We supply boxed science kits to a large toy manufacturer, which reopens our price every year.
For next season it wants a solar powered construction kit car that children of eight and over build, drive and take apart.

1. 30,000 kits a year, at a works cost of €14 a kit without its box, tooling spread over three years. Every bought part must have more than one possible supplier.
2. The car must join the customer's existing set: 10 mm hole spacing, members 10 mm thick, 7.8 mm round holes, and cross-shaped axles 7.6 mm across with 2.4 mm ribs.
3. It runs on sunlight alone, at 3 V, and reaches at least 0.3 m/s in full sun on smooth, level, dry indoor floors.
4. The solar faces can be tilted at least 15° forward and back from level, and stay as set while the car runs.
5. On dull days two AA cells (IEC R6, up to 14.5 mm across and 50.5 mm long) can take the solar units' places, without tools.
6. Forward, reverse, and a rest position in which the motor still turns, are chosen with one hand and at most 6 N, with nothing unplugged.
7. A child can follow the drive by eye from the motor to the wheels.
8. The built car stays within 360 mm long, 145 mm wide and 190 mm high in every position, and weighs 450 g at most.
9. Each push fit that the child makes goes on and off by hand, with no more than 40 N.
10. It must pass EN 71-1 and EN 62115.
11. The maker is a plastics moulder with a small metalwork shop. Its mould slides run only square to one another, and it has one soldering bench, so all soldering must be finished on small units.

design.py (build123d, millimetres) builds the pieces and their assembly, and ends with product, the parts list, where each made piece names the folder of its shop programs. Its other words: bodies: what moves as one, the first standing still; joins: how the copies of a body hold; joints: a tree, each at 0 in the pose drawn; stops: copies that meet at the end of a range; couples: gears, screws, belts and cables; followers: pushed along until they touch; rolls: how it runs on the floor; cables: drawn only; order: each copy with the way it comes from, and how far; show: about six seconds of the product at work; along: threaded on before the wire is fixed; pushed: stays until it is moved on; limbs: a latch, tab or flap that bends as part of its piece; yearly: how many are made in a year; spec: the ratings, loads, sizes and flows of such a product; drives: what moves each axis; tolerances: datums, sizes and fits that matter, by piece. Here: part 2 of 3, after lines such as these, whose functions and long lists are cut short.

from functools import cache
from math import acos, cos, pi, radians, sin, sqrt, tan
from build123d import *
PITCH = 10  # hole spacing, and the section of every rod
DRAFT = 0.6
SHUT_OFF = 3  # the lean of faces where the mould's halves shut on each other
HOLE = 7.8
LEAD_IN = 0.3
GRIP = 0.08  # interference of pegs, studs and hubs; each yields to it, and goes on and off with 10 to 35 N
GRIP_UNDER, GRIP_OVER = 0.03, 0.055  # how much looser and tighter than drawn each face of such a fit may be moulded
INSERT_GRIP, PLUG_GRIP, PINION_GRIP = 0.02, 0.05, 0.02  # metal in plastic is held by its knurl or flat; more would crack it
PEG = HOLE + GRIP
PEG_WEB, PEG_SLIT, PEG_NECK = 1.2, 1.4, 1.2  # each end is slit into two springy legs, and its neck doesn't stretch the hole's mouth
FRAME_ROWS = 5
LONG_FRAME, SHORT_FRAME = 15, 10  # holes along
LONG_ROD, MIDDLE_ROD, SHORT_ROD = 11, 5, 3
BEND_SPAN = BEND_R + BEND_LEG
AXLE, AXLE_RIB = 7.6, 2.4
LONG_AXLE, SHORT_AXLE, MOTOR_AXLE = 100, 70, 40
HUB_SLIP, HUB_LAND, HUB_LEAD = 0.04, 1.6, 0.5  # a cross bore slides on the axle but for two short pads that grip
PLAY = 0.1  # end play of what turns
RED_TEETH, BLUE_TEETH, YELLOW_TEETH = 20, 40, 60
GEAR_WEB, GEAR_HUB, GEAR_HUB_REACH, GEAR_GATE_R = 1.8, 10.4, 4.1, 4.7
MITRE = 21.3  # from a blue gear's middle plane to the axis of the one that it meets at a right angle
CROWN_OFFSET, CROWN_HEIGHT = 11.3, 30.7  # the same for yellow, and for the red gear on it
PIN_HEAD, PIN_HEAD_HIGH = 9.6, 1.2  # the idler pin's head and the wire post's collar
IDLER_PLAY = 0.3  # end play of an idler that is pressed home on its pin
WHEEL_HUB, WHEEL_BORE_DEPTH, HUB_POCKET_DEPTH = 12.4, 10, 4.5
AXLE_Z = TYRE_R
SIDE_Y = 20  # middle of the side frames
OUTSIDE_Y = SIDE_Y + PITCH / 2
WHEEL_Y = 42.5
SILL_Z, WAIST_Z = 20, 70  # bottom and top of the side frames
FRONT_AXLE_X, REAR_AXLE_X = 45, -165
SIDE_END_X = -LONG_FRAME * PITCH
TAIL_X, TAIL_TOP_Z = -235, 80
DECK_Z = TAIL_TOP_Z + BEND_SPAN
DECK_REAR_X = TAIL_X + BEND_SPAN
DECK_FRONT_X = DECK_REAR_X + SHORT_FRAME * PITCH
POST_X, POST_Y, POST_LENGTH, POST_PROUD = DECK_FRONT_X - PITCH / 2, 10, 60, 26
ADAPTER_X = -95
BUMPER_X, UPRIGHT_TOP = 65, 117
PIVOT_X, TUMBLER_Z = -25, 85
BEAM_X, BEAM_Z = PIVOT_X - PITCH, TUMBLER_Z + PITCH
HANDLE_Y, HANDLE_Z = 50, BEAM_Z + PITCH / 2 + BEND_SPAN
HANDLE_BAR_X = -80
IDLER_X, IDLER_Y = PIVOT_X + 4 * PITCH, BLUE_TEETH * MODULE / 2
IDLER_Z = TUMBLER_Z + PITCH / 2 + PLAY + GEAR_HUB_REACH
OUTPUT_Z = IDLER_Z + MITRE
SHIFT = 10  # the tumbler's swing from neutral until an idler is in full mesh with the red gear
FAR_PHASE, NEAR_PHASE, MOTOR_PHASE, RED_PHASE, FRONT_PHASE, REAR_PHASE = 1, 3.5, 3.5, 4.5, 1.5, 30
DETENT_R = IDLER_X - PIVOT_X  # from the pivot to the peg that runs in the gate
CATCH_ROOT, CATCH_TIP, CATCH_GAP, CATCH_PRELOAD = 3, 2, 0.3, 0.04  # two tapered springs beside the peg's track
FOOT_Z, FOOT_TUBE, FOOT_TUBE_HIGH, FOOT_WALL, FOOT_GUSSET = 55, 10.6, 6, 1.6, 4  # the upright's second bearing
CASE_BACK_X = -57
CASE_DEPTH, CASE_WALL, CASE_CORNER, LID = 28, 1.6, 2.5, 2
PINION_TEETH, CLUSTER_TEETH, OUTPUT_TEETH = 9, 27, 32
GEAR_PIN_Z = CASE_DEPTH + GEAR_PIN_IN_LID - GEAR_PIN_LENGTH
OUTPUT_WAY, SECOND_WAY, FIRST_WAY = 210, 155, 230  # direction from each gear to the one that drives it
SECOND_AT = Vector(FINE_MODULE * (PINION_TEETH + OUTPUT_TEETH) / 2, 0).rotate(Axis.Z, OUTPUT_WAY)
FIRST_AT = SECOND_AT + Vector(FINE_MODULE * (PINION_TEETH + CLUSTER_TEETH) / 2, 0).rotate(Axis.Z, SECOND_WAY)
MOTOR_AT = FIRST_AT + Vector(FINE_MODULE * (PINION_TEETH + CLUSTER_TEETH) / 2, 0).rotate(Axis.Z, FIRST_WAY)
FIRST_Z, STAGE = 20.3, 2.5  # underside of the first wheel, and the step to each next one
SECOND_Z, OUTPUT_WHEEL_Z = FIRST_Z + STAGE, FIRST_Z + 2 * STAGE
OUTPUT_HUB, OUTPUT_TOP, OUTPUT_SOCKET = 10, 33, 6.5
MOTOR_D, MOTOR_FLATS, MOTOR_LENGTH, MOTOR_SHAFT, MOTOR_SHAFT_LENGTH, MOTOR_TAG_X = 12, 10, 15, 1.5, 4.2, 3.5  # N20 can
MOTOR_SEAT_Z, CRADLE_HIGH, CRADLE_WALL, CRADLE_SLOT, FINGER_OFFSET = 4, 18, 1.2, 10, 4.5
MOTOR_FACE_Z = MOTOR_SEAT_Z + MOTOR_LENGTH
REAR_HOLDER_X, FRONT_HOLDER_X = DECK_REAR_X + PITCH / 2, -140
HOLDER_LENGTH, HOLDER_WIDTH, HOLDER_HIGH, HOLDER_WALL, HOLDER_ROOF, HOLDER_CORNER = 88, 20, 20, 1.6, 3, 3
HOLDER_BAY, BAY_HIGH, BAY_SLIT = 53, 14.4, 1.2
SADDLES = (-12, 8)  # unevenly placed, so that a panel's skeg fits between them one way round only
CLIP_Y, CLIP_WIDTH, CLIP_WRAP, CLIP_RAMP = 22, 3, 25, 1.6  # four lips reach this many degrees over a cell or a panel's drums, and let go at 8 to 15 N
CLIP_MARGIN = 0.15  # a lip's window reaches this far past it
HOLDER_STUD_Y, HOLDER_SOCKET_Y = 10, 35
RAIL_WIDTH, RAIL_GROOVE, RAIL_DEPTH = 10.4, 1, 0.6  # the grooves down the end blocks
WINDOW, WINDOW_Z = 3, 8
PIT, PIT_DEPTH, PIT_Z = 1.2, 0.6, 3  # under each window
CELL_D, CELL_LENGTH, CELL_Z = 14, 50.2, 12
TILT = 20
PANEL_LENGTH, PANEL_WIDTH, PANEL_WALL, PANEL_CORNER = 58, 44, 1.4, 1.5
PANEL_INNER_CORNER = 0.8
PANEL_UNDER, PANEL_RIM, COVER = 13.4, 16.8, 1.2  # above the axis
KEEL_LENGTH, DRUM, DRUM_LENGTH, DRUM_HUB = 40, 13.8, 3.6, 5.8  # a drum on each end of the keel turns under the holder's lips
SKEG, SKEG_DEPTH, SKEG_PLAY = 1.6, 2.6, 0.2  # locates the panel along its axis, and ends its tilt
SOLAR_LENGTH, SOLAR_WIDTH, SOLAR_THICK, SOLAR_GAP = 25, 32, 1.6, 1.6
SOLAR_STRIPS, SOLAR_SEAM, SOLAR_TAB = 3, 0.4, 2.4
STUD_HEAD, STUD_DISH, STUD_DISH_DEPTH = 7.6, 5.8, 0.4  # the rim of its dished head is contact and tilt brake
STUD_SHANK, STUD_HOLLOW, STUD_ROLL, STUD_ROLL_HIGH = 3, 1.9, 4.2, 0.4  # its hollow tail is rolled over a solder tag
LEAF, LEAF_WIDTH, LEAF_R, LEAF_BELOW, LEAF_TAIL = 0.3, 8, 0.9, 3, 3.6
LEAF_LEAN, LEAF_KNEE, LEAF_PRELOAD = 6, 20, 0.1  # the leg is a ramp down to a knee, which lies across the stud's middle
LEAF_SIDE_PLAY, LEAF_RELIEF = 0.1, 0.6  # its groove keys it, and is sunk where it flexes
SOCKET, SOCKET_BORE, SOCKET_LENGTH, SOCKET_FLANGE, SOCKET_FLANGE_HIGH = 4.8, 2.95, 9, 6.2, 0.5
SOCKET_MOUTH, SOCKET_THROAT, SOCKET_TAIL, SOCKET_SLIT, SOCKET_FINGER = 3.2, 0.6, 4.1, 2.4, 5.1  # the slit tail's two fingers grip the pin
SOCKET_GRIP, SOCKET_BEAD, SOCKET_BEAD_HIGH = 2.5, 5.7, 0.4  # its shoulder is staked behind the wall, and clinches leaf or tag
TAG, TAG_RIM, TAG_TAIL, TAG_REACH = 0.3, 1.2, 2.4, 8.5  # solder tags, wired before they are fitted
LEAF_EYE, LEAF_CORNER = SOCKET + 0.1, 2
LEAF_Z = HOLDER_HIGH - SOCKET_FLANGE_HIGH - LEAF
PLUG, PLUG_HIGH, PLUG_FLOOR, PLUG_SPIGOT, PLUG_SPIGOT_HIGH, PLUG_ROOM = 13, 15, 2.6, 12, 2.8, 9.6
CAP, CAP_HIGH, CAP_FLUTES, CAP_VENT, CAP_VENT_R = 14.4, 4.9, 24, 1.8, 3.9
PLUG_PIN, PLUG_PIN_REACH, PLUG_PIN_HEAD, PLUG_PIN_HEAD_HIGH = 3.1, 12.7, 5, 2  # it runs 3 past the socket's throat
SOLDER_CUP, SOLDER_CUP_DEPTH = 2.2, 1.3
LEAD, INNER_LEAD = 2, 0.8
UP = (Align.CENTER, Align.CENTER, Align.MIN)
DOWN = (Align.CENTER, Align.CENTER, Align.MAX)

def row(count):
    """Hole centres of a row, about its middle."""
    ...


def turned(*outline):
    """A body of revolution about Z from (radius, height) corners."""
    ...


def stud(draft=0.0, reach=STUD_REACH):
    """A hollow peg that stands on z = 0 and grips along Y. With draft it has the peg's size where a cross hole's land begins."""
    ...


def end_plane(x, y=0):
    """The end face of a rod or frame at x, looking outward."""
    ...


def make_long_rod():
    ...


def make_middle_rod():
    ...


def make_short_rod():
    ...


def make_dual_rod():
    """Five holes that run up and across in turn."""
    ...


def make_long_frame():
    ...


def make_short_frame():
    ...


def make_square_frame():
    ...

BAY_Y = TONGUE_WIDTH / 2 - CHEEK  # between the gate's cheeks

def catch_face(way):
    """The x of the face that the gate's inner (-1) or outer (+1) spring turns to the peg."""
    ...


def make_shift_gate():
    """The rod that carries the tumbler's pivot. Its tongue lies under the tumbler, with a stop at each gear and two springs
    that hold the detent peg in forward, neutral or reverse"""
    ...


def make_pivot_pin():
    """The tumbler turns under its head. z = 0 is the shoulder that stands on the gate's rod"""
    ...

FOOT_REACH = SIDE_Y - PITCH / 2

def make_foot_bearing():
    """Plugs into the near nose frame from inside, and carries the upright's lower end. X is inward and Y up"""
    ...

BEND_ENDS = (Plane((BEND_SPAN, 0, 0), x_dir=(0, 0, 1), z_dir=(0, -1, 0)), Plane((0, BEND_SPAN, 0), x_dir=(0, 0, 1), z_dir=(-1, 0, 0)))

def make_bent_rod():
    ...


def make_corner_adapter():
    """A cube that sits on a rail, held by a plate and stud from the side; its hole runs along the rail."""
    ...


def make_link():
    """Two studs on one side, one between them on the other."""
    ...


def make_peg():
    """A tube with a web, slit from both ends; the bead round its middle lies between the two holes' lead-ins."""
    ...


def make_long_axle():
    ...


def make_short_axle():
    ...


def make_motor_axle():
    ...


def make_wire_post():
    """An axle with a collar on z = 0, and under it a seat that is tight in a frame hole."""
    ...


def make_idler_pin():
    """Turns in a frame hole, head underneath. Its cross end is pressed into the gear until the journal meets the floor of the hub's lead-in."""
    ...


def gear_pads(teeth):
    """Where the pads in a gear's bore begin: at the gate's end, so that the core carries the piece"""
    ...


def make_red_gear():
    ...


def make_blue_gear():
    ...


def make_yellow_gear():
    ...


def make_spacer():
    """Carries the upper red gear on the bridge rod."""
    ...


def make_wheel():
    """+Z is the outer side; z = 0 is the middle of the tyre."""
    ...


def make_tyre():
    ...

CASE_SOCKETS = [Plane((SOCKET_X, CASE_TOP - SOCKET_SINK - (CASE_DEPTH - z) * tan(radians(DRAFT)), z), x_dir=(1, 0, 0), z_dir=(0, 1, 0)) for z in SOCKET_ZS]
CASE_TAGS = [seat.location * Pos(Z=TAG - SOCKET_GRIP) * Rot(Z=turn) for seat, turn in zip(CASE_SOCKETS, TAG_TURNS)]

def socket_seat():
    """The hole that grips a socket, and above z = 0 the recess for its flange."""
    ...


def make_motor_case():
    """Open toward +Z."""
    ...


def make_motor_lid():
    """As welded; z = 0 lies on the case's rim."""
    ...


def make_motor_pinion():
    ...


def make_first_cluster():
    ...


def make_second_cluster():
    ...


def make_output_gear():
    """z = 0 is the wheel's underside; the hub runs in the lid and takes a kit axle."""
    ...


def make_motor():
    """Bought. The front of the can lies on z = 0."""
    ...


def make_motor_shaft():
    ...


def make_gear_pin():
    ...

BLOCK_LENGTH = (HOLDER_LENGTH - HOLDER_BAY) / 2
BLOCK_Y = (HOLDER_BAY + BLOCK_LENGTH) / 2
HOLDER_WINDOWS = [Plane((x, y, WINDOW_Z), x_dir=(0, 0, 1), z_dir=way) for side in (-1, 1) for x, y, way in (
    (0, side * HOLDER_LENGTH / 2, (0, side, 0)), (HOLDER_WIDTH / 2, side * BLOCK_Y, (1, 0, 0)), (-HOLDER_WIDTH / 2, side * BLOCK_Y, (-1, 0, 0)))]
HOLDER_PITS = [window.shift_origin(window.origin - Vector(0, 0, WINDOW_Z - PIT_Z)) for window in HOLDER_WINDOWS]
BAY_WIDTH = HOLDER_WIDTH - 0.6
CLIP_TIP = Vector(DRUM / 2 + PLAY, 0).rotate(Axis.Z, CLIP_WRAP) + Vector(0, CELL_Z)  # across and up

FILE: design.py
def clip_windows():
    """The room under the four lips, which the core reaches through the floor; its three open sides lean for the shut-off"""
    with BuildPart() as room:
        for z in (0, CLIP_TIP.Y):
            grow = CLIP_MARGIN + (CLIP_TIP.Y - z) * tan(radians(SHUT_OFF))
            inner, outer = CLIP_TIP.X - grow, BAY_WIDTH / 2 - PANEL_WALL + CLIP_MARGIN - z * tan(radians(DRAFT))
            with BuildSketch(Plane.XY.offset(z)):
                with Locations(((inner + outer) / 2, CLIP_Y)):
                    Rectangle(outer - inner, CLIP_WIDTH + 2 * grow)
        loft(ruled=True)
        mirror(about=Plane.YZ)
        mirror(about=Plane.XZ)
    return room.part


def block_rooms():
    """The end blocks are hollow from below, with round inside corners"""
    with BuildPart() as rooms:
        with BuildSketch():
            with Locations((0, BLOCK_Y), (0, -BLOCK_Y)):
                RectangleRounded(HOLDER_WIDTH - 2 * HOLDER_WALL, BLOCK_LENGTH - 2 * HOLDER_WALL, HOLDER_CORNER - HOLDER_WALL)
        extrude(amount=HOLDER_HIGH - HOLDER_ROOF, taper=DRAFT)
        fillet(rooms.edges().group_by(Axis.Z)[-1], HOLDER_WALL / 2)
    return rooms.part


def bay_room():
    """The cell's bay between its walls and saddles, with round inside corners"""
    floor, high = Plane.XY.offset(HOLDER_WALL), BAY_HIGH - HOLDER_WALL
    with BuildPart() as slits:  # they free the walls' ends, so that the lips spring
        with BuildSketch(floor):
            with GridLocations(0, HOLDER_BAY - BAY_SLIT, 1, 2):
                Rectangle(HOLDER_WIDTH + 1, BAY_SLIT)
        extrude(amount=high, taper=-DRAFT)
        fillet(slits.edges().group_by(Axis.Z)[0].filter_by(Axis.X), BAY_SLIT / 2 - 0.05)
    with BuildPart() as room:
        with BuildSketch(floor) as plan:
            Rectangle(BAY_WIDTH - 2 * PANEL_WALL - 0.3, HOLDER_BAY - BAY_SLIT)
            with Locations(*[(0, y) for y in SADDLES]):
                Rectangle(HOLDER_WIDTH, HOLDER_WALL, mode=Mode.SUBTRACT)
            fillet(plan.vertices().sort_by(Axis.Y)[2:-2], HOLDER_WALL / 2)
        extrude(amount=high, taper=-DRAFT)
        fillet(room.edges().group_by(Axis.Z)[0].sort_by(Axis.Y)[1:-1], PANEL_WALL / 2)
        add(slits.part)
    return room.part


def make_holder():
    """An AA bay between two socket blocks; z = 0 is its underside. Its plus end is +Y."""
    groove = LEAF_WIDTH + 2 * LEAF_SIDE_PLAY
    with BuildPart() as part:
        with BuildSketch():
            Rectangle(BAY_WIDTH, HOLDER_BAY + 2 * HOLDER_CORNER)
        extrude(amount=BAY_HIGH, taper=DRAFT)
        with BuildSketch():
            with Locations((0, BLOCK_Y), (0, -BLOCK_Y)):
                RectangleRounded(HOLDER_WIDTH, BLOCK_LENGTH, HOLDER_CORNER)
        extrude(amount=HOLDER_HIGH, taper=DRAFT)
        with BuildSketch():
            for side in (-1, 1):
                with Locations(*[(x, side * HOLDER_LENGTH / 2) for x in (-RAIL_WIDTH / 2, RAIL_WIDTH / 2)]):
                    Rectangle(RAIL_GROOVE, 2 * RAIL_DEPTH)
                with Locations((0, side * BLOCK_Y)):
                    with GridLocations(HOLDER_WIDTH, RAIL_WIDTH, 2, 2):
                        Rectangle(2 * RAIL_DEPTH, RAIL_GROOVE)
        extrude(amount=HOLDER_HIGH, taper=-DRAFT, mode=Mode.SUBTRACT)
        add([block_rooms(), bay_room()], mode=Mode.SUBTRACT)
        with BuildSketch(Plane.XZ):  # the two saddles carry the keel and flare to let it tilt
            with BuildLine():
                r, lean = CELL_D / 2 + PLAY, radians(TILT)
                x, z = r * cos(lean), CELL_Z - r * sin(lean)
                mouth = x + (BAY_HIGH - z) * tan(lean)
                ThreePointArc((-x, z), (0, CELL_Z - r), (x, z))
                Polyline((x, z), (mouth, BAY_HIGH), (-mouth, BAY_HIGH), (-x, z))
            make_face()
        extrude(amount=CLIP_Y, both=True, mode=Mode.SUBTRACT)
        with BuildSketch(Plane.XY.offset(HOLDER_WALL)):  # two ribs stop the skeg at full tilt
            corner = Vector(SKEG / 2, -CELL_D / 2 - SKEG_DEPTH).rotate(Axis.Z, TILT)
            with Locations((0, sum(SADDLES) / 2)):
                with GridLocations(2 * corner.X + PANEL_WALL, 0, 2, 1):
                    Rectangle(PANEL_WALL, SADDLES[1] - SADDLES[0])
        extrude(amount=SKEG_DEPTH)
        add(clip_windows(), mode=Mode.SUBTRACT)
        with BuildSketch(Plane.XZ.offset(CLIP_Y - CLIP_WIDTH / 2), Plane.XZ.offset(-CLIP_Y - CLIP_WIDTH / 2)):  # the lips
            with BuildLine():
                r, wall, top = DRUM / 2 + PLAY, BAY_WIDTH / 2 - 0.25, CLIP_TIP.Y + 0.2 + CLIP_RAMP
                RadiusArc((r, CELL_Z), CLIP_TIP, -r)
                Polyline(CLIP_TIP, (CLIP_TIP.X, top - CLIP_RAMP), (CLIP_TIP.X + 1, top), (wall, top), (wall, CELL_Z), (r, CELL_Z))
            make_face()
            mirror(about=Plane.YZ)
        extrude(amount=CLIP_WIDTH)
        with BuildSketch(Plane.XY.offset(LEAF_Z)):  # a groove for each contact leaf
            RectangleRounded(groove, 2 * (HOLDER_SOCKET_Y + LEAF_TAIL + LEAD_IN), LEAF_CORNER)
        extrude(amount=HOLDER_HIGH - LEAF_Z, taper=-2, mode=Mode.SUBTRACT)
        with BuildSketch(Plane.XY.offset(LEAF_Z)):
            Rectangle(groove, 2 * HOLDER_SOCKET_Y - SOCKET_FLANGE - 0.6)
        extrude(amount=-LEAF_RELIEF, mode=Mode.SUBTRACT)
        with Locations((0, HOLDER_SOCKET_Y, LEAF_Z), (0, -HOLDER_SOCKET_Y, LEAF_Z)):
            add(socket_seat(), mode=Mode.SUBTRACT)
        with Locations(*HOLDER_WINDOWS):
            Box(WINDOW, WINDOW, 2 * HOLDER_WALL + 1, mode=Mode.SUBTRACT)
        with Locations(*HOLDER_PITS):
            Cylinder(PIT / 2, 2 * PIT_DEPTH, mode=Mode.SUBTRACT)
        with Locations(*[Pos(Y=y) * Rot(X=180) for y in (HOLDER_STUD_Y, -HOLDER_STUD_Y)]):
            add(stud(DRAFT))
    return part.part


LEAF_DROP = LEAF_Z + LEAF - CELL_Z  # from the top of the leaf to the panel's axis
LEAF_REACH = HOLDER_SOCKET_Y - CELL_LENGTH / 2 + LEAF_PRELOAD - LEAF_DROP * tan(radians(LEAF_LEAN))  # from the socket to the outer corner
LEAF_LEG = LEAF_DROP / cos(radians(LEAF_LEAN))  # from that corner to the knee


def make_contact_leaf():
    """Its eye is clinched under the socket's flange; its leg leans into the bay, and its tip stops on the block's wall before it can yield."""
    leg, shin = (Vector(0, -1).rotate(Axis.Z, lean) for lean in (LEAF_LEAN, LEAF_LEAN - LEAF_KNEE))
    corner = Vector(LEAF_REACH, LEAF)
    knee = corner + leg * LEAF_LEG
    tip = knee + shin * LEAF_BELOW
    inner_corner = corner - Vector(LEAF * tan(radians(90 - LEAF_LEAN) / 2), LEAF)
    inner_knee = knee + leg.rotate(Axis.Z, -90) * LEAF - leg * LEAF * tan(radians(LEAF_KNEE) / 2)
    with BuildPart() as part:
        with BuildSketch(Plane.XZ) as side:
            Polygon((-LEAF_TAIL, 0), inner_corner, inner_knee, tip + shin.rotate(Axis.Z, -90) * LEAF, tip, knee, corner, (-LEAF_TAIL, LEAF), align=None)
            for bend, r in ((inner_corner, LEAF_R), (corner, LEAF_R + LEAF), (inner_knee, LEAF_R), (knee, LEAF_R + LEAF)):
                fillet(side.vertices().sort_by_distance(bend)[0], r)
        extrude(amount=LEAF_WIDTH / 2, both=True)
        fillet(part.edges().filter_by(lambda edge: abs(edge.length - LEAF) < 0.001), LEAF_CORNER)
        Cylinder(LEAF_EYE / 2, 1, mode=Mode.SUBTRACT)
    return part.part


def socket_outline(bead=SOCKET_BEAD, high=SOCKET_BEAD_HIGH):
    """Before it is staked, its bead is a longer piece of its seat."""
    r, tail, bore, mouth, flange = SOCKET / 2, SOCKET_TAIL / 2, SOCKET_BORE / 2, SOCKET_MOUTH / 2, SOCKET_FLANGE / 2
    ledge = [(bead / 2, -SOCKET_GRIP), (r, -SOCKET_GRIP)] if bead > SOCKET else []
    return [(bore, -SOCKET_LENGTH), (tail, -SOCKET_LENGTH), (tail, -SOCKET_GRIP - high - 0.2), (bead / 2, -SOCKET_GRIP - high), *ledge, (r, 0), (flange, 0),
            (flange, SOCKET_FLANGE_HIGH), (mouth + LEAD_IN, SOCKET_FLANGE_HIGH), (mouth, SOCKET_FLANGE_HIGH - LEAD_IN),
            (mouth, SOCKET_THROAT + 0.4 - SOCKET_LENGTH), (bore, SOCKET_THROAT - SOCKET_LENGTH)]


def slit_socket(outline):
    with BuildPart() as part:
        add(turned(*outline))
        with Locations((0, 0, SOCKET_FINGER - SOCKET_LENGTH)):
            Box(2 * SOCKET, SOCKET_SLIT, SOCKET_LENGTH, align=DOWN, mode=Mode.SUBTRACT)
    return part.part


def make_socket():
    """A sprung socket for the plug's pin, knurled on its seat and drawn as staked; z = 0 is the underside of its flange."""
    return slit_socket(socket_outline())


def solder_tag(shank):
    """Bought. Its tail points along X, and it lies under z = 0"""
    with BuildPart() as part:
        with BuildSketch():
            Circle(shank / 2 + TAG_RIM)
            with Locations((TAG_REACH / 2, 0)):
                SlotOverall(TAG_REACH, TAG_TAIL)
            Circle((shank + PLAY) / 2, mode=Mode.SUBTRACT)
            with Locations((TAG_REACH - TAG_TAIL / 2, 0)):
                Circle(INNER_LEAD / 2 + 0.2, mode=Mode.SUBTRACT)
        extrude(amount=-TAG)
    return part.part


def make_socket_tag():
    return solder_tag(SOCKET)


def make_stud_tag():
    return solder_tag(STUD_SHANK)


STUD_SEAT_Y = KEEL_LENGTH / 2 + DRUM_LENGTH
STUD_GRIP = DRUM_LENGTH + PANEL_WALL + TAG
STUD_SEATS = [Plane((0, side * STUD_SEAT_Y, 0), x_dir=(0, 0, 1), z_dir=(0, side, 0)) for side in (-1, 1)]


def keel(r, length, lean):
    """A round-bottomed trough about Y, up to the tray's rim, with drafted sides and ends."""
    with BuildPart() as part:
        with BuildSketch(Plane.XZ):
            with BuildLine():
                x, z = r * cos(radians(lean)), -r * sin(radians(lean))
                mouth = x + (PANEL_RIM - z) * tan(radians(lean))
                ThreePointArc((-x, z), (0, -r), (x, z))
                Polyline((x, z), (mouth, PANEL_RIM), (-mouth, PANEL_RIM), (-x, z))
            make_face()
        extrude(amount=length, both=True)
        with BuildSketch(Plane.XY.offset(-CELL_D)):
            Rectangle(2 * CELL_D, length - 2 * CELL_D * tan(radians(lean)))
        extrude(amount=CELL_D + PANEL_RIM, taper=-lean, mode=Mode.INTERSECT)
    return part.part


def make_panel_tray():
    """The tray for the cells, on a keel that turns about Y in the holder."""
    with BuildPart() as room:  # with round inside corners
        add(keel(CELL_D / 2 - PANEL_WALL, KEEL_LENGTH - 2 * PANEL_WALL, DRAFT))
        fillet(room.edges().filter_by_position(Axis.Z, -CELL_D, PANEL_UNDER).filter_by(lambda edge: abs(edge.center().Y) > KEEL_LENGTH / 4), PANEL_WALL / 2)
        with BuildSketch(Plane.XY.offset(PANEL_RIM)):
            RectangleRounded(PANEL_LENGTH - 2 * PANEL_WALL, PANEL_WIDTH - 2 * PANEL_WALL, PANEL_INNER_CORNER)
        extrude(amount=PANEL_UNDER + PANEL_WALL - PANEL_RIM, taper=1)
        fillet(room.faces().filter_by(Plane.XY).sort_by(Axis.Z)[0].outer_wire().edges(), PANEL_WALL / 2)
    with BuildPart() as part:
        with BuildSketch(Plane.XY.offset(PANEL_RIM)):
            RectangleRounded(PANEL_LENGTH, PANEL_WIDTH, PANEL_CORNER)
        extrude(amount=PANEL_UNDER - PANEL_RIM, taper=1)
        add(keel(CELL_D / 2, KEEL_LENGTH, DRAFT))
        fillet(part.faces().filter_by(Plane.XY).sort_by(Axis.Z)[0].inner_wires()[0].edges(), PANEL_WALL / 2)  # the keel's root
        add(room.part, mode=Mode.SUBTRACT)
        r, hub, hole, floor = DRUM / 2, DRUM_HUB / 2, (STUD_SHANK - INSERT_GRIP) / 2, 0.2 - DRUM_LENGTH
        with Locations(*STUD_SEATS):  # the drums, cored round the studs' hubs
            add(turned((0, floor - 0.6), (r, floor - 0.6), (r - 0.05, 0), (r - 1.3, 0), (r - 1.35, floor), (hub + 0.05, floor), (hub, 0), (0, 0)))
            add(turned((0, -STUD_GRIP), (hole, -STUD_GRIP), (hole, -LEAD_IN), (hole + LEAD_IN, 0), (0, 0)), mode=Mode.SUBTRACT)
        with Locations((0, sum(SADDLES) / 2, 0.4 - CELL_D / 2)):  # the skeg
            Box(SKEG, SADDLES[1] - SADDLES[0] - HOLDER_WALL - 2 * SKEG_PLAY, SKEG_DEPTH + 0.4, align=DOWN)
    return part.part


def make_panel_cover():
    """As welded; z = 0 lies on the tray's rim. Its lip and ribs locate it and frame the two cells, and its tabs reach over their edges."""
    inside = (PANEL_LENGTH - 2 * PANEL_WALL - 0.2, PANEL_WIDTH - 2 * PANEL_WALL - 0.2)
    with BuildPart() as part:
        with BuildSketch():
            RectangleRounded(PANEL_LENGTH, PANEL_WIDTH, PANEL_CORNER)
        extrude(amount=COVER, taper=1)
        with BuildSketch():
            with GridLocations(0, SOLAR_WIDTH + 0.4 + COVER, 1, 2):
                Rectangle(inside[0] - COVER, COVER)
            with GridLocations(inside[0] - COVER, 0, 2, 1):
                Rectangle(COVER, inside[1] - PANEL_INNER_CORNER - 0.4)
            Rectangle(COVER, SOLAR_WIDTH + 1)
        extrude(amount=-1.4, taper=2)
        with BuildSketch():
            with GridLocations(SOLAR_LENGTH + SOLAR_GAP, SOLAR_WIDTH - 1, 2, 2):
                Rectangle(SOLAR_TAB, SOLAR_TAB)
            with GridLocations(2 * SOLAR_LENGTH + SOLAR_GAP, SOLAR_WIDTH / 2, 2, 2):
                Rectangle(SOLAR_TAB, SOLAR_TAB)
        extrude(amount=PANEL_UNDER + PANEL_WALL + SOLAR_THICK + PLAY - PANEL_RIM)
    return part.part


def make_solar_cell():
    # Bought: a laminated module of three strips; the two solder pads on its back are left off
    with BuildPart() as part:
        Box(SOLAR_LENGTH, SOLAR_WIDTH, SOLAR_THICK, align=UP)
        with Locations((0, 0, SOLAR_THICK)):
            with GridLocations(0, SOLAR_WIDTH / SOLAR_STRIPS, 1, SOLAR_STRIPS - 1):
                Box(SOLAR_LENGTH, SOLAR_SEAM, SOLAR_SEAM, mode=Mode.SUBTRACT)
    return part.part


def panel_stud_outline(roll=STUD_ROLL, high=STUD_ROLL_HIGH):
    """Before it is set, its roll is a longer piece of its hollow tail."""
    head, shank, hollow, face = STUD_HEAD / 2, STUD_SHANK / 2, STUD_HOLLOW / 2, CELL_LENGTH / 2 - STUD_SEAT_Y
    ledge = [(roll / 2, -STUD_GRIP), (shank, -STUD_GRIP)] if roll > STUD_SHANK else []
    return [(0, 0.5 - STUD_GRIP), (hollow, 0.5 - STUD_GRIP), (hollow, -STUD_GRIP - high), (roll / 2 - 0.2, -STUD_GRIP - high), (roll / 2, 0.2 - STUD_GRIP - high), *ledge,
            (shank, 0), (head, 0), (head, face - 0.4), (head - 0.4, face), (STUD_DISH / 2, face), (STUD_DISH / 2 - 0.6, face - STUD_DISH_DEPTH), (0, face - STUD_DISH_DEPTH)]


def make_panel_stud():
    """One pole of the panel: a knurled rivet, drawn as set. z = 0 lies on the drum's end."""
    with BuildPart() as part:
        add(turned(*panel_stud_outline()))
    return part.part


def make_plug_body():
    r, spigot, room, top = PLUG / 2, PLUG_SPIGOT / 2, PLUG_ROOM / 2, PLUG_HIGH + PLUG_SPIGOT_HIGH
    hole = (PLUG_PIN - PLUG_GRIP) / 2
    with BuildPart() as part:
        add(turned((hole, 0), (r - 0.6, 0), (r - 0.2, 0.4), (r, PLUG_HIGH), (spigot, PLUG_HIGH), (spigot, top - LEAD_IN), (spigot - LEAD_IN, top),
                   (room, top), (room - 0.2, PLUG_FLOOR), (hole + LEAD_IN, PLUG_FLOOR), (hole, PLUG_FLOOR - LEAD_IN)))
    return part.part


def make_plug_cap():
    """As welded: its roof lies on the end of the body's spigot, and its skirt hides the flash."""
    r, bore, roof, hole = CAP / 2, (PLUG_SPIGOT + PLAY) / 2, PLUG_SPIGOT_HIGH - PLAY, LEAD / 2 + PLAY
    with BuildPart() as part:
        add(turned((bore + 0.2, 0), (r, 0), (r - 0.1, CAP_HIGH - 0.4), (r - 0.5, CAP_HIGH), (hole + LEAD_IN, CAP_HIGH), (hole, CAP_HIGH - LEAD_IN),
                   (hole, roof), (bore, roof), (bore, 0.2)))
        with BuildSketch(Plane.XY.offset(1)):  # finger flutes
            with PolarLocations(r + 0.3, CAP_FLUTES):
                Circle(0.55)
        extrude(amount=CAP_HIGH, taper=-1, mode=Mode.SUBTRACT)
        with PolarLocations(CAP_VENT_R, 2, start_angle=30):
            Cylinder(CAP_VENT / 2, 2 * CAP_HIGH, mode=Mode.SUBTRACT)
    return part.part


PLUG_PIN_TIP = -PLUG_FLOOR - PLUG_PIN_REACH


def plug_pin_outline():
    r, head, cup = PLUG_PIN / 2, PLUG_PIN_HEAD / 2, PLUG_PIN_HEAD_HIGH - SOLDER_CUP_DEPTH
    return [(0, PLUG_PIN_TIP), (r - 0.4, PLUG_PIN_TIP), (r, PLUG_PIN_TIP + 0.6), (r, 0), (head, 0), (head, PLUG_PIN_HEAD_HIGH - 0.3),
            (head - 0.3, PLUG_PIN_HEAD_HIGH), (SOLDER_CUP / 2, PLUG_PIN_HEAD_HIGH), (SOLDER_CUP / 2, cup), (0, cup)]


def make_plug_pin():
    """The lead is soldered into the cup in its head on the bench; then its knurl is pressed into the plug. z = 0 is the underside of the head."""
    with BuildPart() as part:
        add(turned(*plug_pin_outline()))
    return part.part


# ================================================================ where the pieces stand
X, Y, Z = Vector(1, 0, 0), Vector(0, 1, 0), Vector(0, 0, 1)
SIDES = ((1, -1), (2, 1))  # a pair's first copy is on the near side, its second on the far side


def at(x, y, z, along=X, holes=Z):
    """A piece with its own X along `along` and its own Z along `holes`."""
    return Plane((x, y, z), x_dir=along, z_dir=holes).location


def on_axis(x, y, z, axis, spin=0):
    """A round piece with its own Z along the axis, turned by spin about it."""
    return at(x, y, z, X if axis.Z else Z, axis) * Rot(Z=spin)


def pair(place):
    return [place(side * SIDE_Y) for _, side in SIDES]


def in_mesh(spin, teeth, way):
    """The spin of a pinion that stands in direction `way` from a wheel with that spin."""
    return way + 180 + ((way - spin) * teeth - 180) / PINION_TEETH


SIDE_Z, HALF = (SILL_Z + WAIST_Z) / 2, PITCH / 2
SQUARE = FRAME_ROWS * PITCH
CARRIER_END_X = REAR_AXLE_X - SHORT_ROD * HALF
CROSS_X, CROSS_ZS = SIDE_END_X + HALF, (SILL_Z + HALF, WAIST_Z - HALF)
DECK_TOP = DECK_Z + HALF
HOLDERS = ((1, REAR_HOLDER_X, DECK_TOP), (2, FRONT_HOLDER_X, DECK_TOP + PITCH))
GATE = Pos(PIVOT_X, 0, WAIST_Z + HALF)
UNIT = at(CASE_BACK_X, IDLER_Y, OUTPUT_Z, Y, X)  # the motor unit
PANELS = [Pos(x, 0, z + CELL_Z) * Rot(Y=TILT) for _, x, z in HOLDERS]
LEAVES = [at(x, side * HOLDER_SOCKET_Y, z + LEAF_Z, -side * Y) for _, x, z in HOLDERS for _, side in SIDES]
SOCKETS = [*[leaf * Pos(Z=LEAF) for leaf in LEAVES], *[UNIT * seat.location for seat in CASE_SOCKETS]]
PLUGS = [socket * Pos(Z=SOCKET_FLANGE_HIGH) for socket in SOCKETS]
WHEELS = [on_axis(x, side * WHEEL_Y, AXLE_Z, side * Y, side * phase) for x, phase in ((FRONT_AXLE_X, FRONT_PHASE), (REAR_AXLE_X, REAR_PHASE)) for _, side in SIDES]
SECOND_SPIN = in_mesh(MOTOR_PHASE, OUTPUT_TEETH, OUTPUT_WAY)
FIRST_SPIN = in_mesh(SECOND_SPIN, CLUSTER_TEETH, SECOND_WAY)
PINION_SPIN = in_mesh(FIRST_SPIN, CLUSTER_TEETH, FIRST_WAY)

# Each peg: its group, its middle, the way from which it is pushed on, the piece that it goes into first, and the piece that it then takes.
PEGS = [peg for k, side in SIDES for y in [side * SIDE_Y] for peg in (
    *[(f"cross {k}", (CROSS_X, y - side * HALF, z), Y, *(("Long frame-1", rod_) if k == 1 else (rod_, "Long frame-2"))) for z, rod_ in zip(CROSS_ZS, ("Short rod-1", "Short rod-2"))],
    (f"carrier {k}", (SIDE_END_X, y, AXLE_Z), -X, f"Long frame-{k}", f"Short rod-{2 + k}"),
    ("floor", (CARRIER_END_X, y, AXLE_Z), -X, f"Short rod-{2 + k}", "Square frame-3"),
    ("tail", (TAIL_X + HALF, y, AXLE_Z), -X, "Square frame-3", "Square frame-4"),
    ("bumper spacer", (SQUARE, y, SIDE_Z), X, f"Square frame-{k}", f"Short rod-{4 + k}"),
    *[("bumper post", (BUMPER_X - HALF, y, SIDE_Z + dz), X, f"Short rod-{4 + k}", f"Dual rod-{k}") for dz in (-PITCH, PITCH)],
    ("bumper top", (BUMPER_X, y, WAIST_Z), Z, f"Dual rod-{k}", "Middle rod-2"),
    ("adapter", (ADAPTER_X - HALF, y, WAIST_Z + HALF), -X, f"Corner adapter-{k}", f"Bent rod-{2 + k}"),
    ("deck seat", (POST_X, y, DECK_Z - HALF), Z, f"Bent rod-{2 + k}", "Short frame-1"),
    ("deck seat", (TAIL_X, y, TAIL_TOP_Z), Z, "Square frame-4", f"Bent rod-{k}"),
    ("deck end", (DECK_REAR_X, y, DECK_Z), -X, "Short frame-1", f"Bent rod-{k}"),
    ("riser", (FRONT_HOLDER_X, y, DECK_TOP), Z, "Short frame-1", "Middle rod-3"),
    ("beam seat", (BEAM_X + HALF, side * PITCH, TUMBLER_Z), -X, "Square frame-5", "Dual rod-3"),
    ("beam", (BEAM_X, y, BEAM_Z - HALF), Z, "Dual rod-3", "Long rod-1"),
    ("handle foot", (BEAM_X, side * HANDLE_Y, BEAM_Z + HALF), Z, "Long rod-1", f"Bent rod-{4 + k}"),
    ("handle arm", (BEAM_X - BEND_SPAN, side * HANDLE_Y, HANDLE_Z), -X, f"Bent rod-{4 + k}", f"Short rod-{6 + k}"),
    ("handle bar", (HANDLE_BAR_X, side * HANDLE_Y, HANDLE_Z - HALF), -Z, f"Short rod-{6 + k}", "Long rod-2"),
)] + [("detent", (PIVOT_X + DETENT_R, 0, TUMBLER_Z - HALF), -Z, "Square frame-5")]
DETENT_PEG = f"Peg-{len(PEGS)}"

if __name__ == "__main__":
    long_frame, short_frame, square_frame = make_long_frame(), make_short_frame(), make_square_frame()
    long_rod, middle_rod, short_rod, dual_rod, bent_rod = make_long_rod(), make_middle_rod(), make_short_rod(), make_dual_rod(), make_bent_rod()
    corner_adapter, link, peg = make_corner_adapter(), make_link(), make_peg()
    long_axle, wire_post, idler_pin = make_long_axle(), make_wire_post(), make_idler_pin()
    red_gear, blue_gear, wheel, tyre = make_red_gear(), make_blue_gear(), make_wheel(), make_tyre()
    gear_pin, holder, contact_leaf, socket = make_gear_pin(), make_holder(), make_contact_leaf(), make_socket()
    panel_tray, panel_cover, solar_cell, panel_stud = make_panel_tray(), make_panel_cover(), make_solar_cell(), make_panel_stud()
    plug_body, plug_cap, plug_pin = make_plug_body(), make_plug_cap(), make_plug_pin()
    socket_tag, stud_tag = make_socket_tag(), make_stud_tag()
    idlers = ((-IDLER_Y, NEAR_PHASE), (IDLER_Y, FAR_PHASE))
    assembly = Compound(children=[
        *[place * long_frame for place in pair(lambda y: at(SIDE_END_X / 2, y, SIDE_Z, X, Y))],  # Long frame
        *[place * square_frame for place in pair(lambda y: at(SQUARE / 2, y, SIDE_Z, X, Y))],  # Square frame
        at(CARRIER_END_X - SQUARE / 2, 0, AXLE_Z) * square_frame,  # Square frame-3
        at(TAIL_X, 0, TAIL_TOP_Z - SQUARE / 2, Z, X) * square_frame,  # Square frame-4
        at((PIVOT_X + IDLER_X) / 2, 0, TUMBLER_Z) * square_frame,  # Square frame-5
        at((DECK_REAR_X + DECK_FRONT_X) / 2, 0, DECK_Z) * short_frame,  # Short frame-1
        *[at(CROSS_X, 0, z, Y) * short_rod for z in CROSS_ZS],  # Short rod
        *[place * short_rod for place in pair(lambda y: at(REAR_AXLE_X, y, AXLE_Z, X, Y))],  # Short rod
        *[place * short_rod for place in pair(lambda y: at(BUMPER_X - PITCH, y, SIDE_Z, Z, X))],  # Short rod
        *[at(HANDLE_BAR_X + PITCH, side * HANDLE_Y, HANDLE_Z) * short_rod for _, side in SIDES],  # Short rod
        *[at(x, 0, WAIST_Z + HALF, Y) * middle_rod for x in (FRONT_AXLE_X, BUMPER_X)],  # Middle rod
        at(FRONT_HOLDER_X, 0, DECK_Z + PITCH, Y) * middle_rod,  # Middle rod-3
        GATE * make_shift_gate(),  # Shift gate-1
        Pos(PIVOT_X, 0, TUMBLER_Z - HALF) * make_pivot_pin(),  # Pivot pin-1
        at(FRONT_AXLE_X, -FOOT_REACH, FOOT_Z, Y, X) * make_foot_bearing(),  # Foot bearing-1
        *[place * dual_rod for place in pair(lambda y: at(BUMPER_X, y, SIDE_Z, Z, Y))],  # Dual rod
        at(BEAM_X, 0, TUMBLER_Z, Y) * dual_rod,  # Dual rod-3
        at(BEAM_X, 0, BEAM_Z, Y) * long_rod,  # Long rod-1
        at(HANDLE_BAR_X, 0, HANDLE_Z - PITCH, Y) * long_rod,  # Long rod-2
        *[place * bent_rod for place in pair(lambda y: at(DECK_REAR_X, y, TAIL_TOP_Z, -X, Y))],  # Bent rod
        *[place * bent_rod for place in pair(lambda y: at(ADAPTER_X - HALF, y, DECK_Z - HALF, -Z, Y))],  # Bent rod
        *[at(BEAM_X - BEND_SPAN, side * HANDLE_Y, BEAM_Z + HALF, Z, Y) * bent_rod for _, side in SIDES],  # Bent rod
        *[at(ADAPTER_X, side * SIDE_Y, WAIST_Z + HALF, -side * Y, -side * X) * corner_adapter for _, side in SIDES],  # Corner adapter
        *[at(x, side * OUTSIDE_Y, WAIST_Z, Z, side * Y) * link for x in (PIVOT_X, FRONT_AXLE_X) for _, side in SIDES],  # Link
        *[on_axis(*middle, way, 90 if group == "detent" else 0) * peg for group, middle, way, *_ in PEGS],  # Peg
        *[on_axis(POST_X, side * POST_Y, DECK_TOP, Z, 45) * wire_post for _, side in SIDES],  # Wire post
        on_axis(FRONT_AXLE_X, 0, AXLE_Z, Y, FRONT_PHASE) * long_axle,  # Long axle-1
        on_axis(REAR_AXLE_X, 0, AXLE_Z, Y, REAR_PHASE) * long_axle,  # Long axle-2
        *[place * wheel for place in WHEELS],  # Wheel
        *[place * tyre for place in WHEELS],  # Tyre
        on_axis(FRONT_AXLE_X, CROWN_OFFSET, AXLE_Z, Y, FRONT_PHASE) * make_yellow_gear(),  # Yellow gear-1
        on_axis(FRONT_AXLE_X, 0, UPRIGHT_TOP - SHORT_AXLE / 2, Z, RED_PHASE) * make_short_axle(),  # Short axle-1
        on_axis(FRONT_AXLE_X, 0, AXLE_Z + CROWN_HEIGHT, -Z, -RED_PHASE) * red_gear,  # Red gear-1
        on_axis(FRONT_AXLE_X, 0, IDLER_Z, Z, RED_PHASE) * red_gear,  # Red gear-2
        Pos(FRONT_AXLE_X, 0, TUMBLER_Z + PLAY / 2) * make_spacer(),  # Spacer-1
        *[on_axis(IDLER_X, y, TUMBLER_Z - HALF + PLAY - IDLER_PLAY, Z, phase) * idler_pin for y, phase in idlers],  # Idler pin
        *[on_axis(IDLER_X, y, IDLER_Z, Z, phase) * blue_gear for y, phase in idlers],  # Blue gear
        on_axis(IDLER_X - MITRE, IDLER_Y, OUTPUT_Z, X, MOTOR_PHASE) * blue_gear,  # Blue gear-3
        UNIT * Pos(Z=OUTPUT_TOP - OUTPUT_SOCKET + MOTOR_AXLE / 2) * Rot(Z=MOTOR_PHASE) * make_motor_axle(),  # Motor axle-1
        UNIT * make_motor_case(),  # Motor case-1
        UNIT * Pos(Z=CASE_DEPTH) * make_motor_lid(),  # Motor lid-1
        UNIT * Pos(MOTOR_AT) * Pos(Z=MOTOR_FACE_Z) * make_motor(),  # Motor-1
        UNIT * Pos(MOTOR_AT) * Pos(Z=MOTOR_FACE_Z) * Rot(Z=PINION_SPIN) * make_motor_shaft(),  # Motor shaft-1
        UNIT * Pos(MOTOR_AT) * Pos(Z=FIRST_Z - 0.2) * Rot(Z=PINION_SPIN) * make_motor_pinion(),  # Motor pinion-1
        UNIT * Pos(FIRST_AT) * Pos(Z=FIRST_Z) * Rot(Z=FIRST_SPIN) * make_first_cluster(),  # First cluster-1
        UNIT * Pos(SECOND_AT) * Pos(Z=SECOND_Z) * Rot(Z=SECOND_SPIN) * make_second_cluster(),  # Second cluster-1
        UNIT * Pos(Z=OUTPUT_WHEEL_Z) * Rot(Z=MOTOR_PHASE) * make_output_gear(),  # Output gear-1
        *[UNIT * Pos(middle) * Pos(Z=GEAR_PIN_Z) * gear_pin for middle in (FIRST_AT, SECOND_AT)],  # Gear pin
        *[Pos(x, 0, z) * holder for _, x, z in HOLDERS],  # Holder
        *[place * contact_leaf for place in LEAVES],  # Contact leaf
        *[place * socket for place in SOCKETS],  # Socket

        *[UNIT * place * socket_tag for place in CASE_TAGS],  # Socket tag
        *[place * panel_tray for place in PANELS],  # Panel tray
        *[place * Pos(Z=PANEL_RIM) * panel_cover for place in PANELS],  # Panel cover
        *[place * Pos(side * (SOLAR_LENGTH + SOLAR_GAP) / 2, 0, PANEL_UNDER + PANEL_WALL) * solar_cell for place in PANELS for _, side in SIDES],  # Solar cell
        *[place * seat.location * panel_stud for place in PANELS for seat in STUD_SEATS],  # Panel stud
        *[place * seat.location * Pos(Z=TAG - STUD_GRIP) * stud_tag for place in PANELS for seat in STUD_SEATS],  # Stud tag
        *[place * plug_body for place in PLUGS],  # Plug body
        *[place * Pos(Z=PLUG_HIGH + PLAY) * plug_cap for place in PLUGS],  # Plug cap
        *[place * Pos(Z=PLUG_FLOOR) * plug_pin for place in PLUGS],  # Plug pin
    ])


# ================================================================ product
def made(name, material, finish, **more):
    return {name: {"folder": name.lower().replace(" ", "_"), "material": material, "finish": finish, **more}}


def copies(piece, *numbers):
    return [f"{piece}-{n}" for n in numbers]


def pegs(*groups):
    return [f"Peg-{n}" for n, peg_ in enumerate(PEGS, 1) if peg_[0] in groups]


def put(what, way, travel):
    return {"put": what if isinstance(what, list) else [what], "from": list(way), "travel": travel}


def plug_on(group, travel=20):
    """Two steps: a group's pegs, then the pieces that they take."""
    members = [peg_ for peg_ in PEGS if peg_[0] == group]
    return [put(pegs(group), members[0][2], 12), put(list(dict.fromkeys(peg_[4] for peg_ in members)), members[0][2], travel)]


def built(name, first, *steps):
    return {"group": name, "steps": [{"put": first if isinstance(first, list) else [first]}, *steps]}


def point(place, x=0.0, y=0.0, z=0.0):
    return list((place * Pos(x, y, z)).position)


def hinge(name, on, middle, axis, **more):
    return {"name": name, "type": "hinge", "on": on, "moves": name, "at": list(middle), "axis": list(axis), **more}


def catch_limb(name, way):
    """One of the gate's springs, which bends away from the peg about its root."""
    face, root = catch_face(way), way * BAY_Y
    xs, ys = sorted((face - way * 2, face + way * (CATCH_ROOT + 0.5))), sorted((root - way * PLAY, -way * BAY_Y * 0.75))
    return {"name": name, "of": "Shift gate-1", "box": [[xs[0], ys[0], -HALF], [xs[1], ys[1], HALF]],
            "at": point(GATE, face + way * CATCH_ROOT / 2, root), "axis": [0, 0, 1], "range": [0, 4]}


def wire(d, colour, *legs):
    """A lead through (body, point, point, ...) legs; it runs smoothly from each point to the next."""
    stations = [(body, Vector(*p)) for body, *points in legs for p in points]
    ways = [((p - stations[max(k - 1, 0)][1]).normalized() if k else Vector()) + ((stations[k + 1][1] - p).normalized() if k + 1 < len(stations) else Vector())
            for k, (_, p) in enumerate(stations)]
    return {"d": d, "finish": f"{colour} plastic", "through": [[body, list(p), list(way.normalized())] for (body, p), way in zip(stations, ways)]}


def out_of_plug(n):
    """From the head of plug n's pin up through its cap."""
    return [point(PLUGS[n - 1], z=z) for z in (PLUG_FLOOR + PLUG_PIN_HEAD_HIGH - SOLDER_CUP_DEPTH, PLUG_HIGH, PLUG_HIGH + CAP_HIGH + 1)]


def coil(y, turns):
    """The spare length of a lead, wound up a post from its -X side to its -Y side."""
    r, rise = (AXLE + LEAD) / 2 + 0.3, LEAD + 0.2
    return [(POST_X - r * cos(k * pi / 2), y - r * sin(k * pi / 2), DECK_TOP + PIN_HEAD_HIGH + LEAD / 2 + 0.2 + k * rise / 4) for k in range(4 * turns + 2)]


def motor_wire(tag, side):
    """From a socket's tag through the cradle's opening to a tag of the motor."""
    start = Vector(point(tag, TAG_REACH - TAG_TAIL / 2, 0, -TAG))
    x, y, low = MOTOR_AT.X + 1 + side, MOTOR_AT.Y + MOTOR_FLATS / 2, (CASE_WALL + MOTOR_SEAT_Z) / 2
    run = [start, (start.X, start.Y - 1.2, start.Z - 2), (x, y + 3.6, (start.Z + 2 * low) / 3), (x, y + 0.8, low + 0.4), (x, y - 2, low),
           (MOTOR_AT.X + side * (MOTOR_TAG_X - 0.2), MOTOR_AT.Y, low)]
    return [point(UNIT, *p) for p in run]


def cell_wire(panel, cell_side, pole_side):
    """From a pad under one cell to a stud's tag."""
    tag, eye = pole_side * (STUD_SEAT_Y - STUD_GRIP), TAG_REACH - TAG_TAIL / 2
    return [point(panel, *p) for p in ((cell_side * 3, pole_side * 11, PANEL_UNDER + PANEL_WALL), (cell_side * 2.5, pole_side * 12, eye + 3),
                                       (cell_side, tag - pole_side * 3, eye), (cell_side * 0.4, tag, eye))]


def gripping(holes=(), shafts=()):
    """The close bands of a piece's push fits, each given by a point on the hole or shaft."""
    return {"features": [{"at": list(p), "size": band} for points, band in ((holes, [-GRIP_OVER, GRIP_UNDER]), (shafts, [-GRIP_UNDER, GRIP_OVER])) for p in points]}


def in_cross_hole(x, y=0):
    return x + (HOLE / 2 if x < 0 else -HOLE / 2), y, 0


def in_end_hole(end):
    return point(end.location, y=HOLE / 2, z=-PEG_NECK)


def hub_bands(land):
    return gripping([((AXLE - GRIP) / 2, 0, land + HUB_LAND / 2)])


def rod_bands(holes, end_holes=True):
    return gripping([*map(in_cross_hole, row(holes)), *[in_end_hole(end_plane(side * holes * HALF)) for _, side in SIDES if end_holes]])


def frame_bands(holes, studs=False, blank_end=False, pivot=False):
    xs, ys = row(holes), row(FRAME_ROWS)
    across = [in_cross_hole(x, y) for x in (xs[:-1] if blank_end else xs) for y in ys if abs(y) == ys[-1] or abs(x) == xs[-1]]
    ends = [*[end_plane(-holes * HALF, y) for y in ys if y or not pivot], *[end_plane(holes * HALF, y) for y in (ys[1:-1] if studs else ys)]]
    return gripping([*across, *map(in_end_hole, ends)])


IVORY, RED, BLACK, GREY = "#ddd8c4 plastic", "#c4161f plastic", "#141414 plastic", "#c2beb2 plastic"
ACETAL = "acetal (POM)"
MOTOR = "small brushed DC motor N20 with D shaft, 3 V, 6000 rpm, 0.45 W"
CATCHES = (("reverse catch", -1), ("forward catch", 1))
PANEL_BODIES = ("rear panel", "front panel")
PLUG_NUMBERS = range(1, len(PLUGS) + 1)
TUMBLER_PEGS = ("detent", "beam seat", "beam", "handle foot", "handle arm", "handle bar")

product = {
    "name": "Solar construction-kit car",
    "yearly": 30000,
    "pieces": {
        **{name: entry for piece in ("Long frame", "Short frame", "Square frame", "Long rod", "Middle rod", "Short rod", "Dual rod", "Bent rod", "Corner adapter", "Shift gate", "Foot bearing")
           for name, entry in made(piece, "ABS", IVORY).items()},
        **made("Link", ACETAL, IVORY), **made("Peg", ACETAL, RED), **made("Pivot pin", ACETAL, RED), **made("Idler pin", ACETAL, RED),
        **made("Wire post", ACETAL, BLACK), **made("Spacer", "ABS", BLACK),
        **made("Long axle", ACETAL, BLACK), **made("Short axle", ACETAL, BLACK), **made("Motor axle", ACETAL, "#d8d6d6 plastic"),
        **made("Red gear", ACETAL, RED), **made("Blue gear", "PP", "#1668c4 plastic"), **made("Yellow gear", "PP", "#f5b81c plastic"),
        **made("Wheel", "PP", "#5e6164 plastic"), **made("Tyre", "TPE", "black rubber"),
        **made("Motor case", "PC", "clear"), **made("Motor lid", "PC", "clear", set=True),
        **made("Motor pinion", ACETAL, "white plastic"), **made("First cluster", "PA6", "white plastic"),
        **made("Second cluster", ACETAL, "white plastic"), **made("Output gear", ACETAL, "white plastic"),
        **made("Holder", "ABS", "#f2b818 plastic"), **made("Contact leaf", "phosphor bronze", "nickel", flexible=True), **made("Socket", "phosphor bronze", "nickel", flexible=True, set=True),
        **made("Panel tray", "PC", "clear"), **made("Panel cover", "PC", "clear", set=True), **made("Panel stud", "brass C260", "nickel", set=True),
        **made("Plug body", "ABS", GREY), **made("Plug cap", "ABS", GREY, set=True), **made("Plug pin", "brass C260", "nickel"),
        "Motor": {"bought": MOTOR, "material": "steel", "finish": "zinc steel", "grams": 5},
        "Motor shaft": {"bought": MOTOR, "material": "steel", "finish": "steel", "grams": 0.1},
        "Socket tag": {"bought": "solder tag, 4.9 eye, tinned brass", "material": "brass", "finish": "tin", "grams": 0.08},
        "Stud tag": {"bought": "solder tag, 3.1 eye, tinned brass", "material": "brass", "finish": "tin", "grams": 0.07},
        "Gear pin": {"bought": "ISO2338 1.5x14"},
        "Solar cell": {"bought": "solar cell module 1.5 V 0.14 W, 25 x 32", "material": "silicon", "finish": "#3a3b40 plastic", "grams": 2.2},
    },
    "bodies": {
        "chassis": ["Long frame-1"],
        "tumbler": ["Square frame-5", "Dual rod-3", *copies("Long rod", 1, 2), *copies("Bent rod", 5, 6), *copies("Short rod", 7, 8), *pegs(*TUMBLER_PEGS),
                    "Motor case-1", "Motor lid-1", "Motor-1", *copies("Gear pin", 1, 2), *copies("Socket tag", 1, 2),
                    *[name for piece in ("Socket", "Plug body", "Plug cap", "Plug pin") for name in copies(piece, 5, 6)]],
        "rotor": ["Motor shaft-1", "Motor pinion-1"],
        "first cluster": ["First cluster-1"],
        "second cluster": ["Second cluster-1"],
        "motor axle": ["Output gear-1", "Motor axle-1", "Blue gear-3"],
        "near idler": ["Blue gear-1", "Idler pin-1"],
        "far idler": ["Blue gear-2", "Idler pin-2"],
        "upright": ["Short axle-1", *copies("Red gear", 1, 2), "Spacer-1"],
        "front axle": ["Long axle-1", "Yellow gear-1", *copies("Wheel", 1, 2), *copies("Tyre", 1, 2)],
        "rear axle": ["Long axle-2", *copies("Wheel", 3, 4), *copies("Tyre", 3, 4)],
        **{body: [f"Panel tray-{n}", f"Panel cover-{n}", *[name for piece in ("Solar cell", "Panel stud", "Stud tag") for name in copies(piece, 2 * n - 1, 2 * n)]]
           for n, body in enumerate(PANEL_BODIES, 1)},
    },
    "joins": [
        *[[f"Peg-{n}", host, "press"] for n, peg_ in enumerate(PEGS, 1) for host in peg_[3:]],
        *[[a, b, "press"] for k, _ in SIDES for a, b in (
            (f"Long frame-{k}", f"Square frame-{k}"), (f"Corner adapter-{k}", f"Long frame-{k}"), (f"Wire post-{k}", "Short frame-1"),
            (f"Link-{k}", f"Long frame-{k}"), (f"Link-{k}", "Shift gate-1"), (f"Link-{2 + k}", f"Square frame-{k}"), (f"Link-{2 + k}", "Middle rod-1"),
            (f"Wheel-{k}", "Long axle-1"), (f"Wheel-{2 + k}", "Long axle-2"), (f"Red gear-{k}", "Short axle-1"), (f"Blue gear-{k}", f"Idler pin-{k}"),
            (f"Socket-{4 + k}", "Motor case-1"))],
        *[[a, b, "press"] for a, b in (
            ("Yellow gear-1", "Long axle-1"), ("Blue gear-3", "Motor axle-1"), ("Motor axle-1", "Output gear-1"), ("Motor pinion-1", "Motor shaft-1"),
            ("Motor-1", "Motor case-1"), ("Motor case-1", "Long rod-1"), ("Holder-1", "Short frame-1"), ("Holder-2", "Middle rod-3"),
            ("Foot bearing-1", "Square frame-1"))],
        ["Pivot pin-1", "Shift gate-1", "snap"],
        *[[f"Panel tray-{n}", f"Holder-{n}", "snap"] for n in (1, 2)],  # the drums snap under the lips, and turn there
        *[[f"Socket-{4 + k}", f"Socket tag-{k}", "stake"] for k, _ in SIDES],
        *[join for n in (1, 2, 3, 4) for m in [(n + 1) // 2] for join in (
            [f"Tyre-{n}", f"Wheel-{n}", "snap"], [f"Socket-{n}", f"Holder-{m}", "stake"], [f"Socket-{n}", f"Contact leaf-{n}", "stake"],
            [f"Panel stud-{n}", f"Panel tray-{m}", "press"], [f"Panel stud-{n}", f"Stud tag-{n}", "stake"], [f"Solar cell-{n}", f"Panel tray-{m}", "glue"])],
        # The welds are ultrasonic. Cover, lid and cap are moulded with an energy director, and drawn with it melted flat
        *[[f"Panel cover-{n}", f"Panel tray-{n}", "weld"] for n in (1, 2)], ["Motor lid-1", "Motor case-1", "weld"],
        *[[f"{a}-{n}", f"{b}-{n}", how] for n in PLUG_NUMBERS for a, b, how in (("Plug pin", "Plug body", "press"), ("Plug cap", "Plug body", "weld"), ("Socket", "Plug pin", "clamp"))],
    ],
    # The kit holds together by friction alone. The moulds' pins and cavities are tuned to these bands, so that every peg and hub grips.
    # The oval studs of frames, links, adapters, holders, foot bearing and motor case take the peg's band across their wide way.
    "tolerances": {
        "Peg": gripping(shafts=[(0, PEG / 2, side * HALF) for _, side in SIDES]),
        "Wire post": gripping(shafts=[(0, PEG / 2, -HALF)]),
        "Long frame": frame_bands(LONG_FRAME, studs=True, blank_end=True),
        "Short frame": frame_bands(SHORT_FRAME, studs=True),
        "Square frame": frame_bands(FRAME_ROWS, pivot=True),
        "Long rod": rod_bands(LONG_ROD, end_holes=False),
        "Middle rod": rod_bands(MIDDLE_ROD),
        "Dual rod": rod_bands(MIDDLE_ROD),
        "Short rod": rod_bands(SHORT_ROD),
        "Shift gate": gripping([(HOLE / 2, side * (MIDDLE_ROD * HALF - PEG_NECK), 0) for _, side in SIDES]),
        "Bent rod": gripping(map(in_end_hole, BEND_ENDS)),
        "Corner adapter": gripping([in_cross_hole(0)]),
        **{piece: gripping(shafts=[(0, AXLE / 2, 0)]) for piece in ("Long axle", "Short axle", "Motor axle")},
        "Idler pin": gripping(shafts=[(0, AXLE / 2, PITCH + GEAR_HUB_REACH)]),
        "Red gear": hub_bands(gear_pads(RED_TEETH)),
        "Blue gear": hub_bands(gear_pads(BLUE_TEETH)),
        "Yellow gear": hub_bands(gear_pads(YELLOW_TEETH)),
        "Output gear": hub_bands(OUTPUT_TOP - OUTPUT_WHEEL_Z - OUTPUT_SOCKET + HUB_LEAD),
        "Wheel": hub_bands(LONG_AXLE / 2 - WHEEL_Y - (WHEEL_BORE_DEPTH + HUB_LAND) / 2),
    },
    "joints": [
        # The gate's stops end the swing at 30.0 between the gears' centres, and take the hand's force. Its springs hold 0.18 N m or more against 0.05 N m from the teeth.
        hinge("tumbler", "chassis", (PIVOT_X, 0, TUMBLER_Z), Z, range=[-SHIFT, SHIFT], holds_by=["forward catch", DETENT_PEG]),
        hinge("front axle", "chassis", (FRONT_AXLE_X, 0, AXLE_Z), Y),
        hinge("rear axle", "chassis", (REAR_AXLE_X, 0, AXLE_Z), Y),
        hinge("upright", "chassis", (FRONT_AXLE_X, 0, WAIST_Z + HALF), Z),
        hinge("far idler", "tumbler", (IDLER_X, IDLER_Y, TUMBLER_Z), Z),
        hinge("near idler", "tumbler", (IDLER_X, -IDLER_Y, TUMBLER_Z), Z),
        hinge("motor axle", "tumbler", point(UNIT, z=CASE_DEPTH), X),
        hinge("second cluster", "tumbler", point(UNIT, SECOND_AT.X, SECOND_AT.Y, SECOND_Z), X),
        hinge("first cluster", "tumbler", point(UNIT, FIRST_AT.X, FIRST_AT.Y, FIRST_Z), X),
        hinge("rotor", "tumbler", point(UNIT, MOTOR_AT.X, MOTOR_AT.Y, MOTOR_FACE_Z), X),
        *[hinge(body, "chassis", point(PANELS[n - 1]), Y, range=[-2 * TILT, 0], holds_by=[f"Contact leaf-{2 * n}", f"Panel stud-{2 * n}"]) for n, body in enumerate(PANEL_BODIES, 1)],
    ],
    "stops": [
        *[{"joint": "tumbler", "at": end, "between": [DETENT_PEG, "Shift gate-1"]} for end in (-SHIFT, SHIFT)],
        *[{"joint": body, "at": end, "between": [f"Panel tray-{n}", f"Holder-{n}"]} for n, body in enumerate(PANEL_BODIES, 1) for end in (-2 * TILT, 0)],
    ],
    "limbs": [catch_limb(name, way) for name, way in CATCHES],
    "couples": [
        {"follows": "front axle", "drive": "upright", "ratio": -RED_TEETH / YELLOW_TEETH, "between": ["Yellow gear-1", "Red gear-1"]},
        {"follows": "near idler", "drive": "far idler", "ratio": -1, "between": ["Blue gear-1", "Blue gear-2"]},
        {"follows": "far idler", "drive": "motor axle", "ratio": -1, "between": ["Blue gear-2", "Blue gear-3"]},
        {"follows": "second cluster", "drive": "motor axle", "ratio": -OUTPUT_TEETH / PINION_TEETH, "between": ["Second cluster-1", "Output gear-1"]},
        {"follows": "first cluster", "drive": "second cluster", "ratio": -CLUSTER_TEETH / PINION_TEETH, "between": ["First cluster-1", "Second cluster-1"]},
        {"follows": "rotor", "drive": "first cluster", "ratio": -CLUSTER_TEETH / PINION_TEETH, "between": ["Motor pinion-1", "First cluster-1"]},
    ],
    # The tumbler stands in neutral. Swung to -SHIFT the far idler drives the red gear (forward), swung to +SHIFT the near idler does (back).
    "followers": [
        {"joint": "upright", "between": ["Red gear-2", "Blue gear-2", "Blue gear-1"], "pushed": True},
        *[{"joint": name, "between": [name, DETENT_PEG], "toward": -1} for name, _ in CATCHES],
    ],
    "rolls": {"along": [1, 0, 0], "wheels": [["front axle", "Tyre-1"], ["rear axle", "Tyre-3"]], "driven_by": "front axle"},
    # The motor turns its own rotor; its drive is rated here at the gearbox's output axle
    # The motor gives 0.3 mN m at 4800 rpm, and 0.75 mN m on the panels' whole current; the gearbox is 32 to 1 at about 70 %.
    # The open gears are 1.5 to 1 more at about 53 %, so the wheels turn at 100 rpm (0.37 m/s) with 5.3 mN m, and start with 13 mN m.
    # On a level floor the car takes 4.8 mN m: 2.8 in its dry axle holes and 2 in rolling.
    "drives": [{"joint": "motor axle", "by": ["Motor-1", "Motor shaft-1"], "rated": 0.0067, "peak": 0.017, "speed": 900}],
    # Supply: one rail, 3 V and 0.19 A, from the two panels in series (each two 1.5 V cells in parallel). There is no controller or switch.
    # No battery is fitted, and the panels limit their own current, so there is no fuse. Their skegs key them plus end to the far side.
    # Motor plus: the red lead from the rear holder's far socket. Motor minus: the black lead from the front holder's near socket.
    # The other black lead links the rear holder's near socket to the front holder's far socket.
    # The link passes behind the front panel's swing, and the two motor leads under its nose.
    # Each lead is knotted under both its caps as a strain relief, and drawn straight there
    "cables": [
        wire(LEAD, "black", ("chassis", *out_of_plug(1), (-206, -34, 153), (-197, -30, 160), (-186, -24, 162), (-176, -16, 157), (-173, -6, 149), (-173, 5, 143),
                             (-174, 17, 142), (-170, 28, 150), (-166, 32, 162), (-156, 35, 168), (-145, 35, 165), *out_of_plug(4)[::-1])),
        wire(LEAD, "#c4161f", ("chassis", *out_of_plug(2), (-204, 34, 151), (-193, 31, 147), (-182, 27, 140), (-168, 20, 124), (-158, 12, 108), (-148, 8, 100), (-136, 10, 100),
                               (-129, 13, 106), *coil(POST_Y, 9), (-108, 8, 127.5), (-99, 8, 134), (-82, 4, 147), (-66, -1, 155)),
             ("tumbler", (-54, -5, 154), *out_of_plug(5)[::-1])),
        wire(LEAD, "black", ("chassis", *out_of_plug(3), (-143, -35, 162), (-150, -33, 162), (-155, -30, 154), (-157, -27, 141), (-157, -22, 126), (-159, -12, 108), (-158, -10, 92),
                             (-146, -10, 87), (-133, -9, 91), (-129, -7, 103), *coil(-POST_Y, 10), (-108, -12, 127.5), (-99, -10, 134), (-91, -9, 139), (-73, -8, 150), (-55, -7, 158)),
             ("tumbler", (-41, -6, 156), *out_of_plug(6)[::-1])),
        *[wire(INNER_LEAD, colour, ("tumbler", *motor_wire(tag, side))) for tag, side, colour in zip(CASE_TAGS, (-1, 1), ("#c4161f", "black"))],
        *[wire(INNER_LEAD, colour, (body, *cell_wire(panel, cell_side, pole_side)))
          for body, panel in zip(PANEL_BODIES, PANELS) for _, cell_side in SIDES for pole_side, colour in ((-1, "black"), (1, "#c4161f"))],
    ],
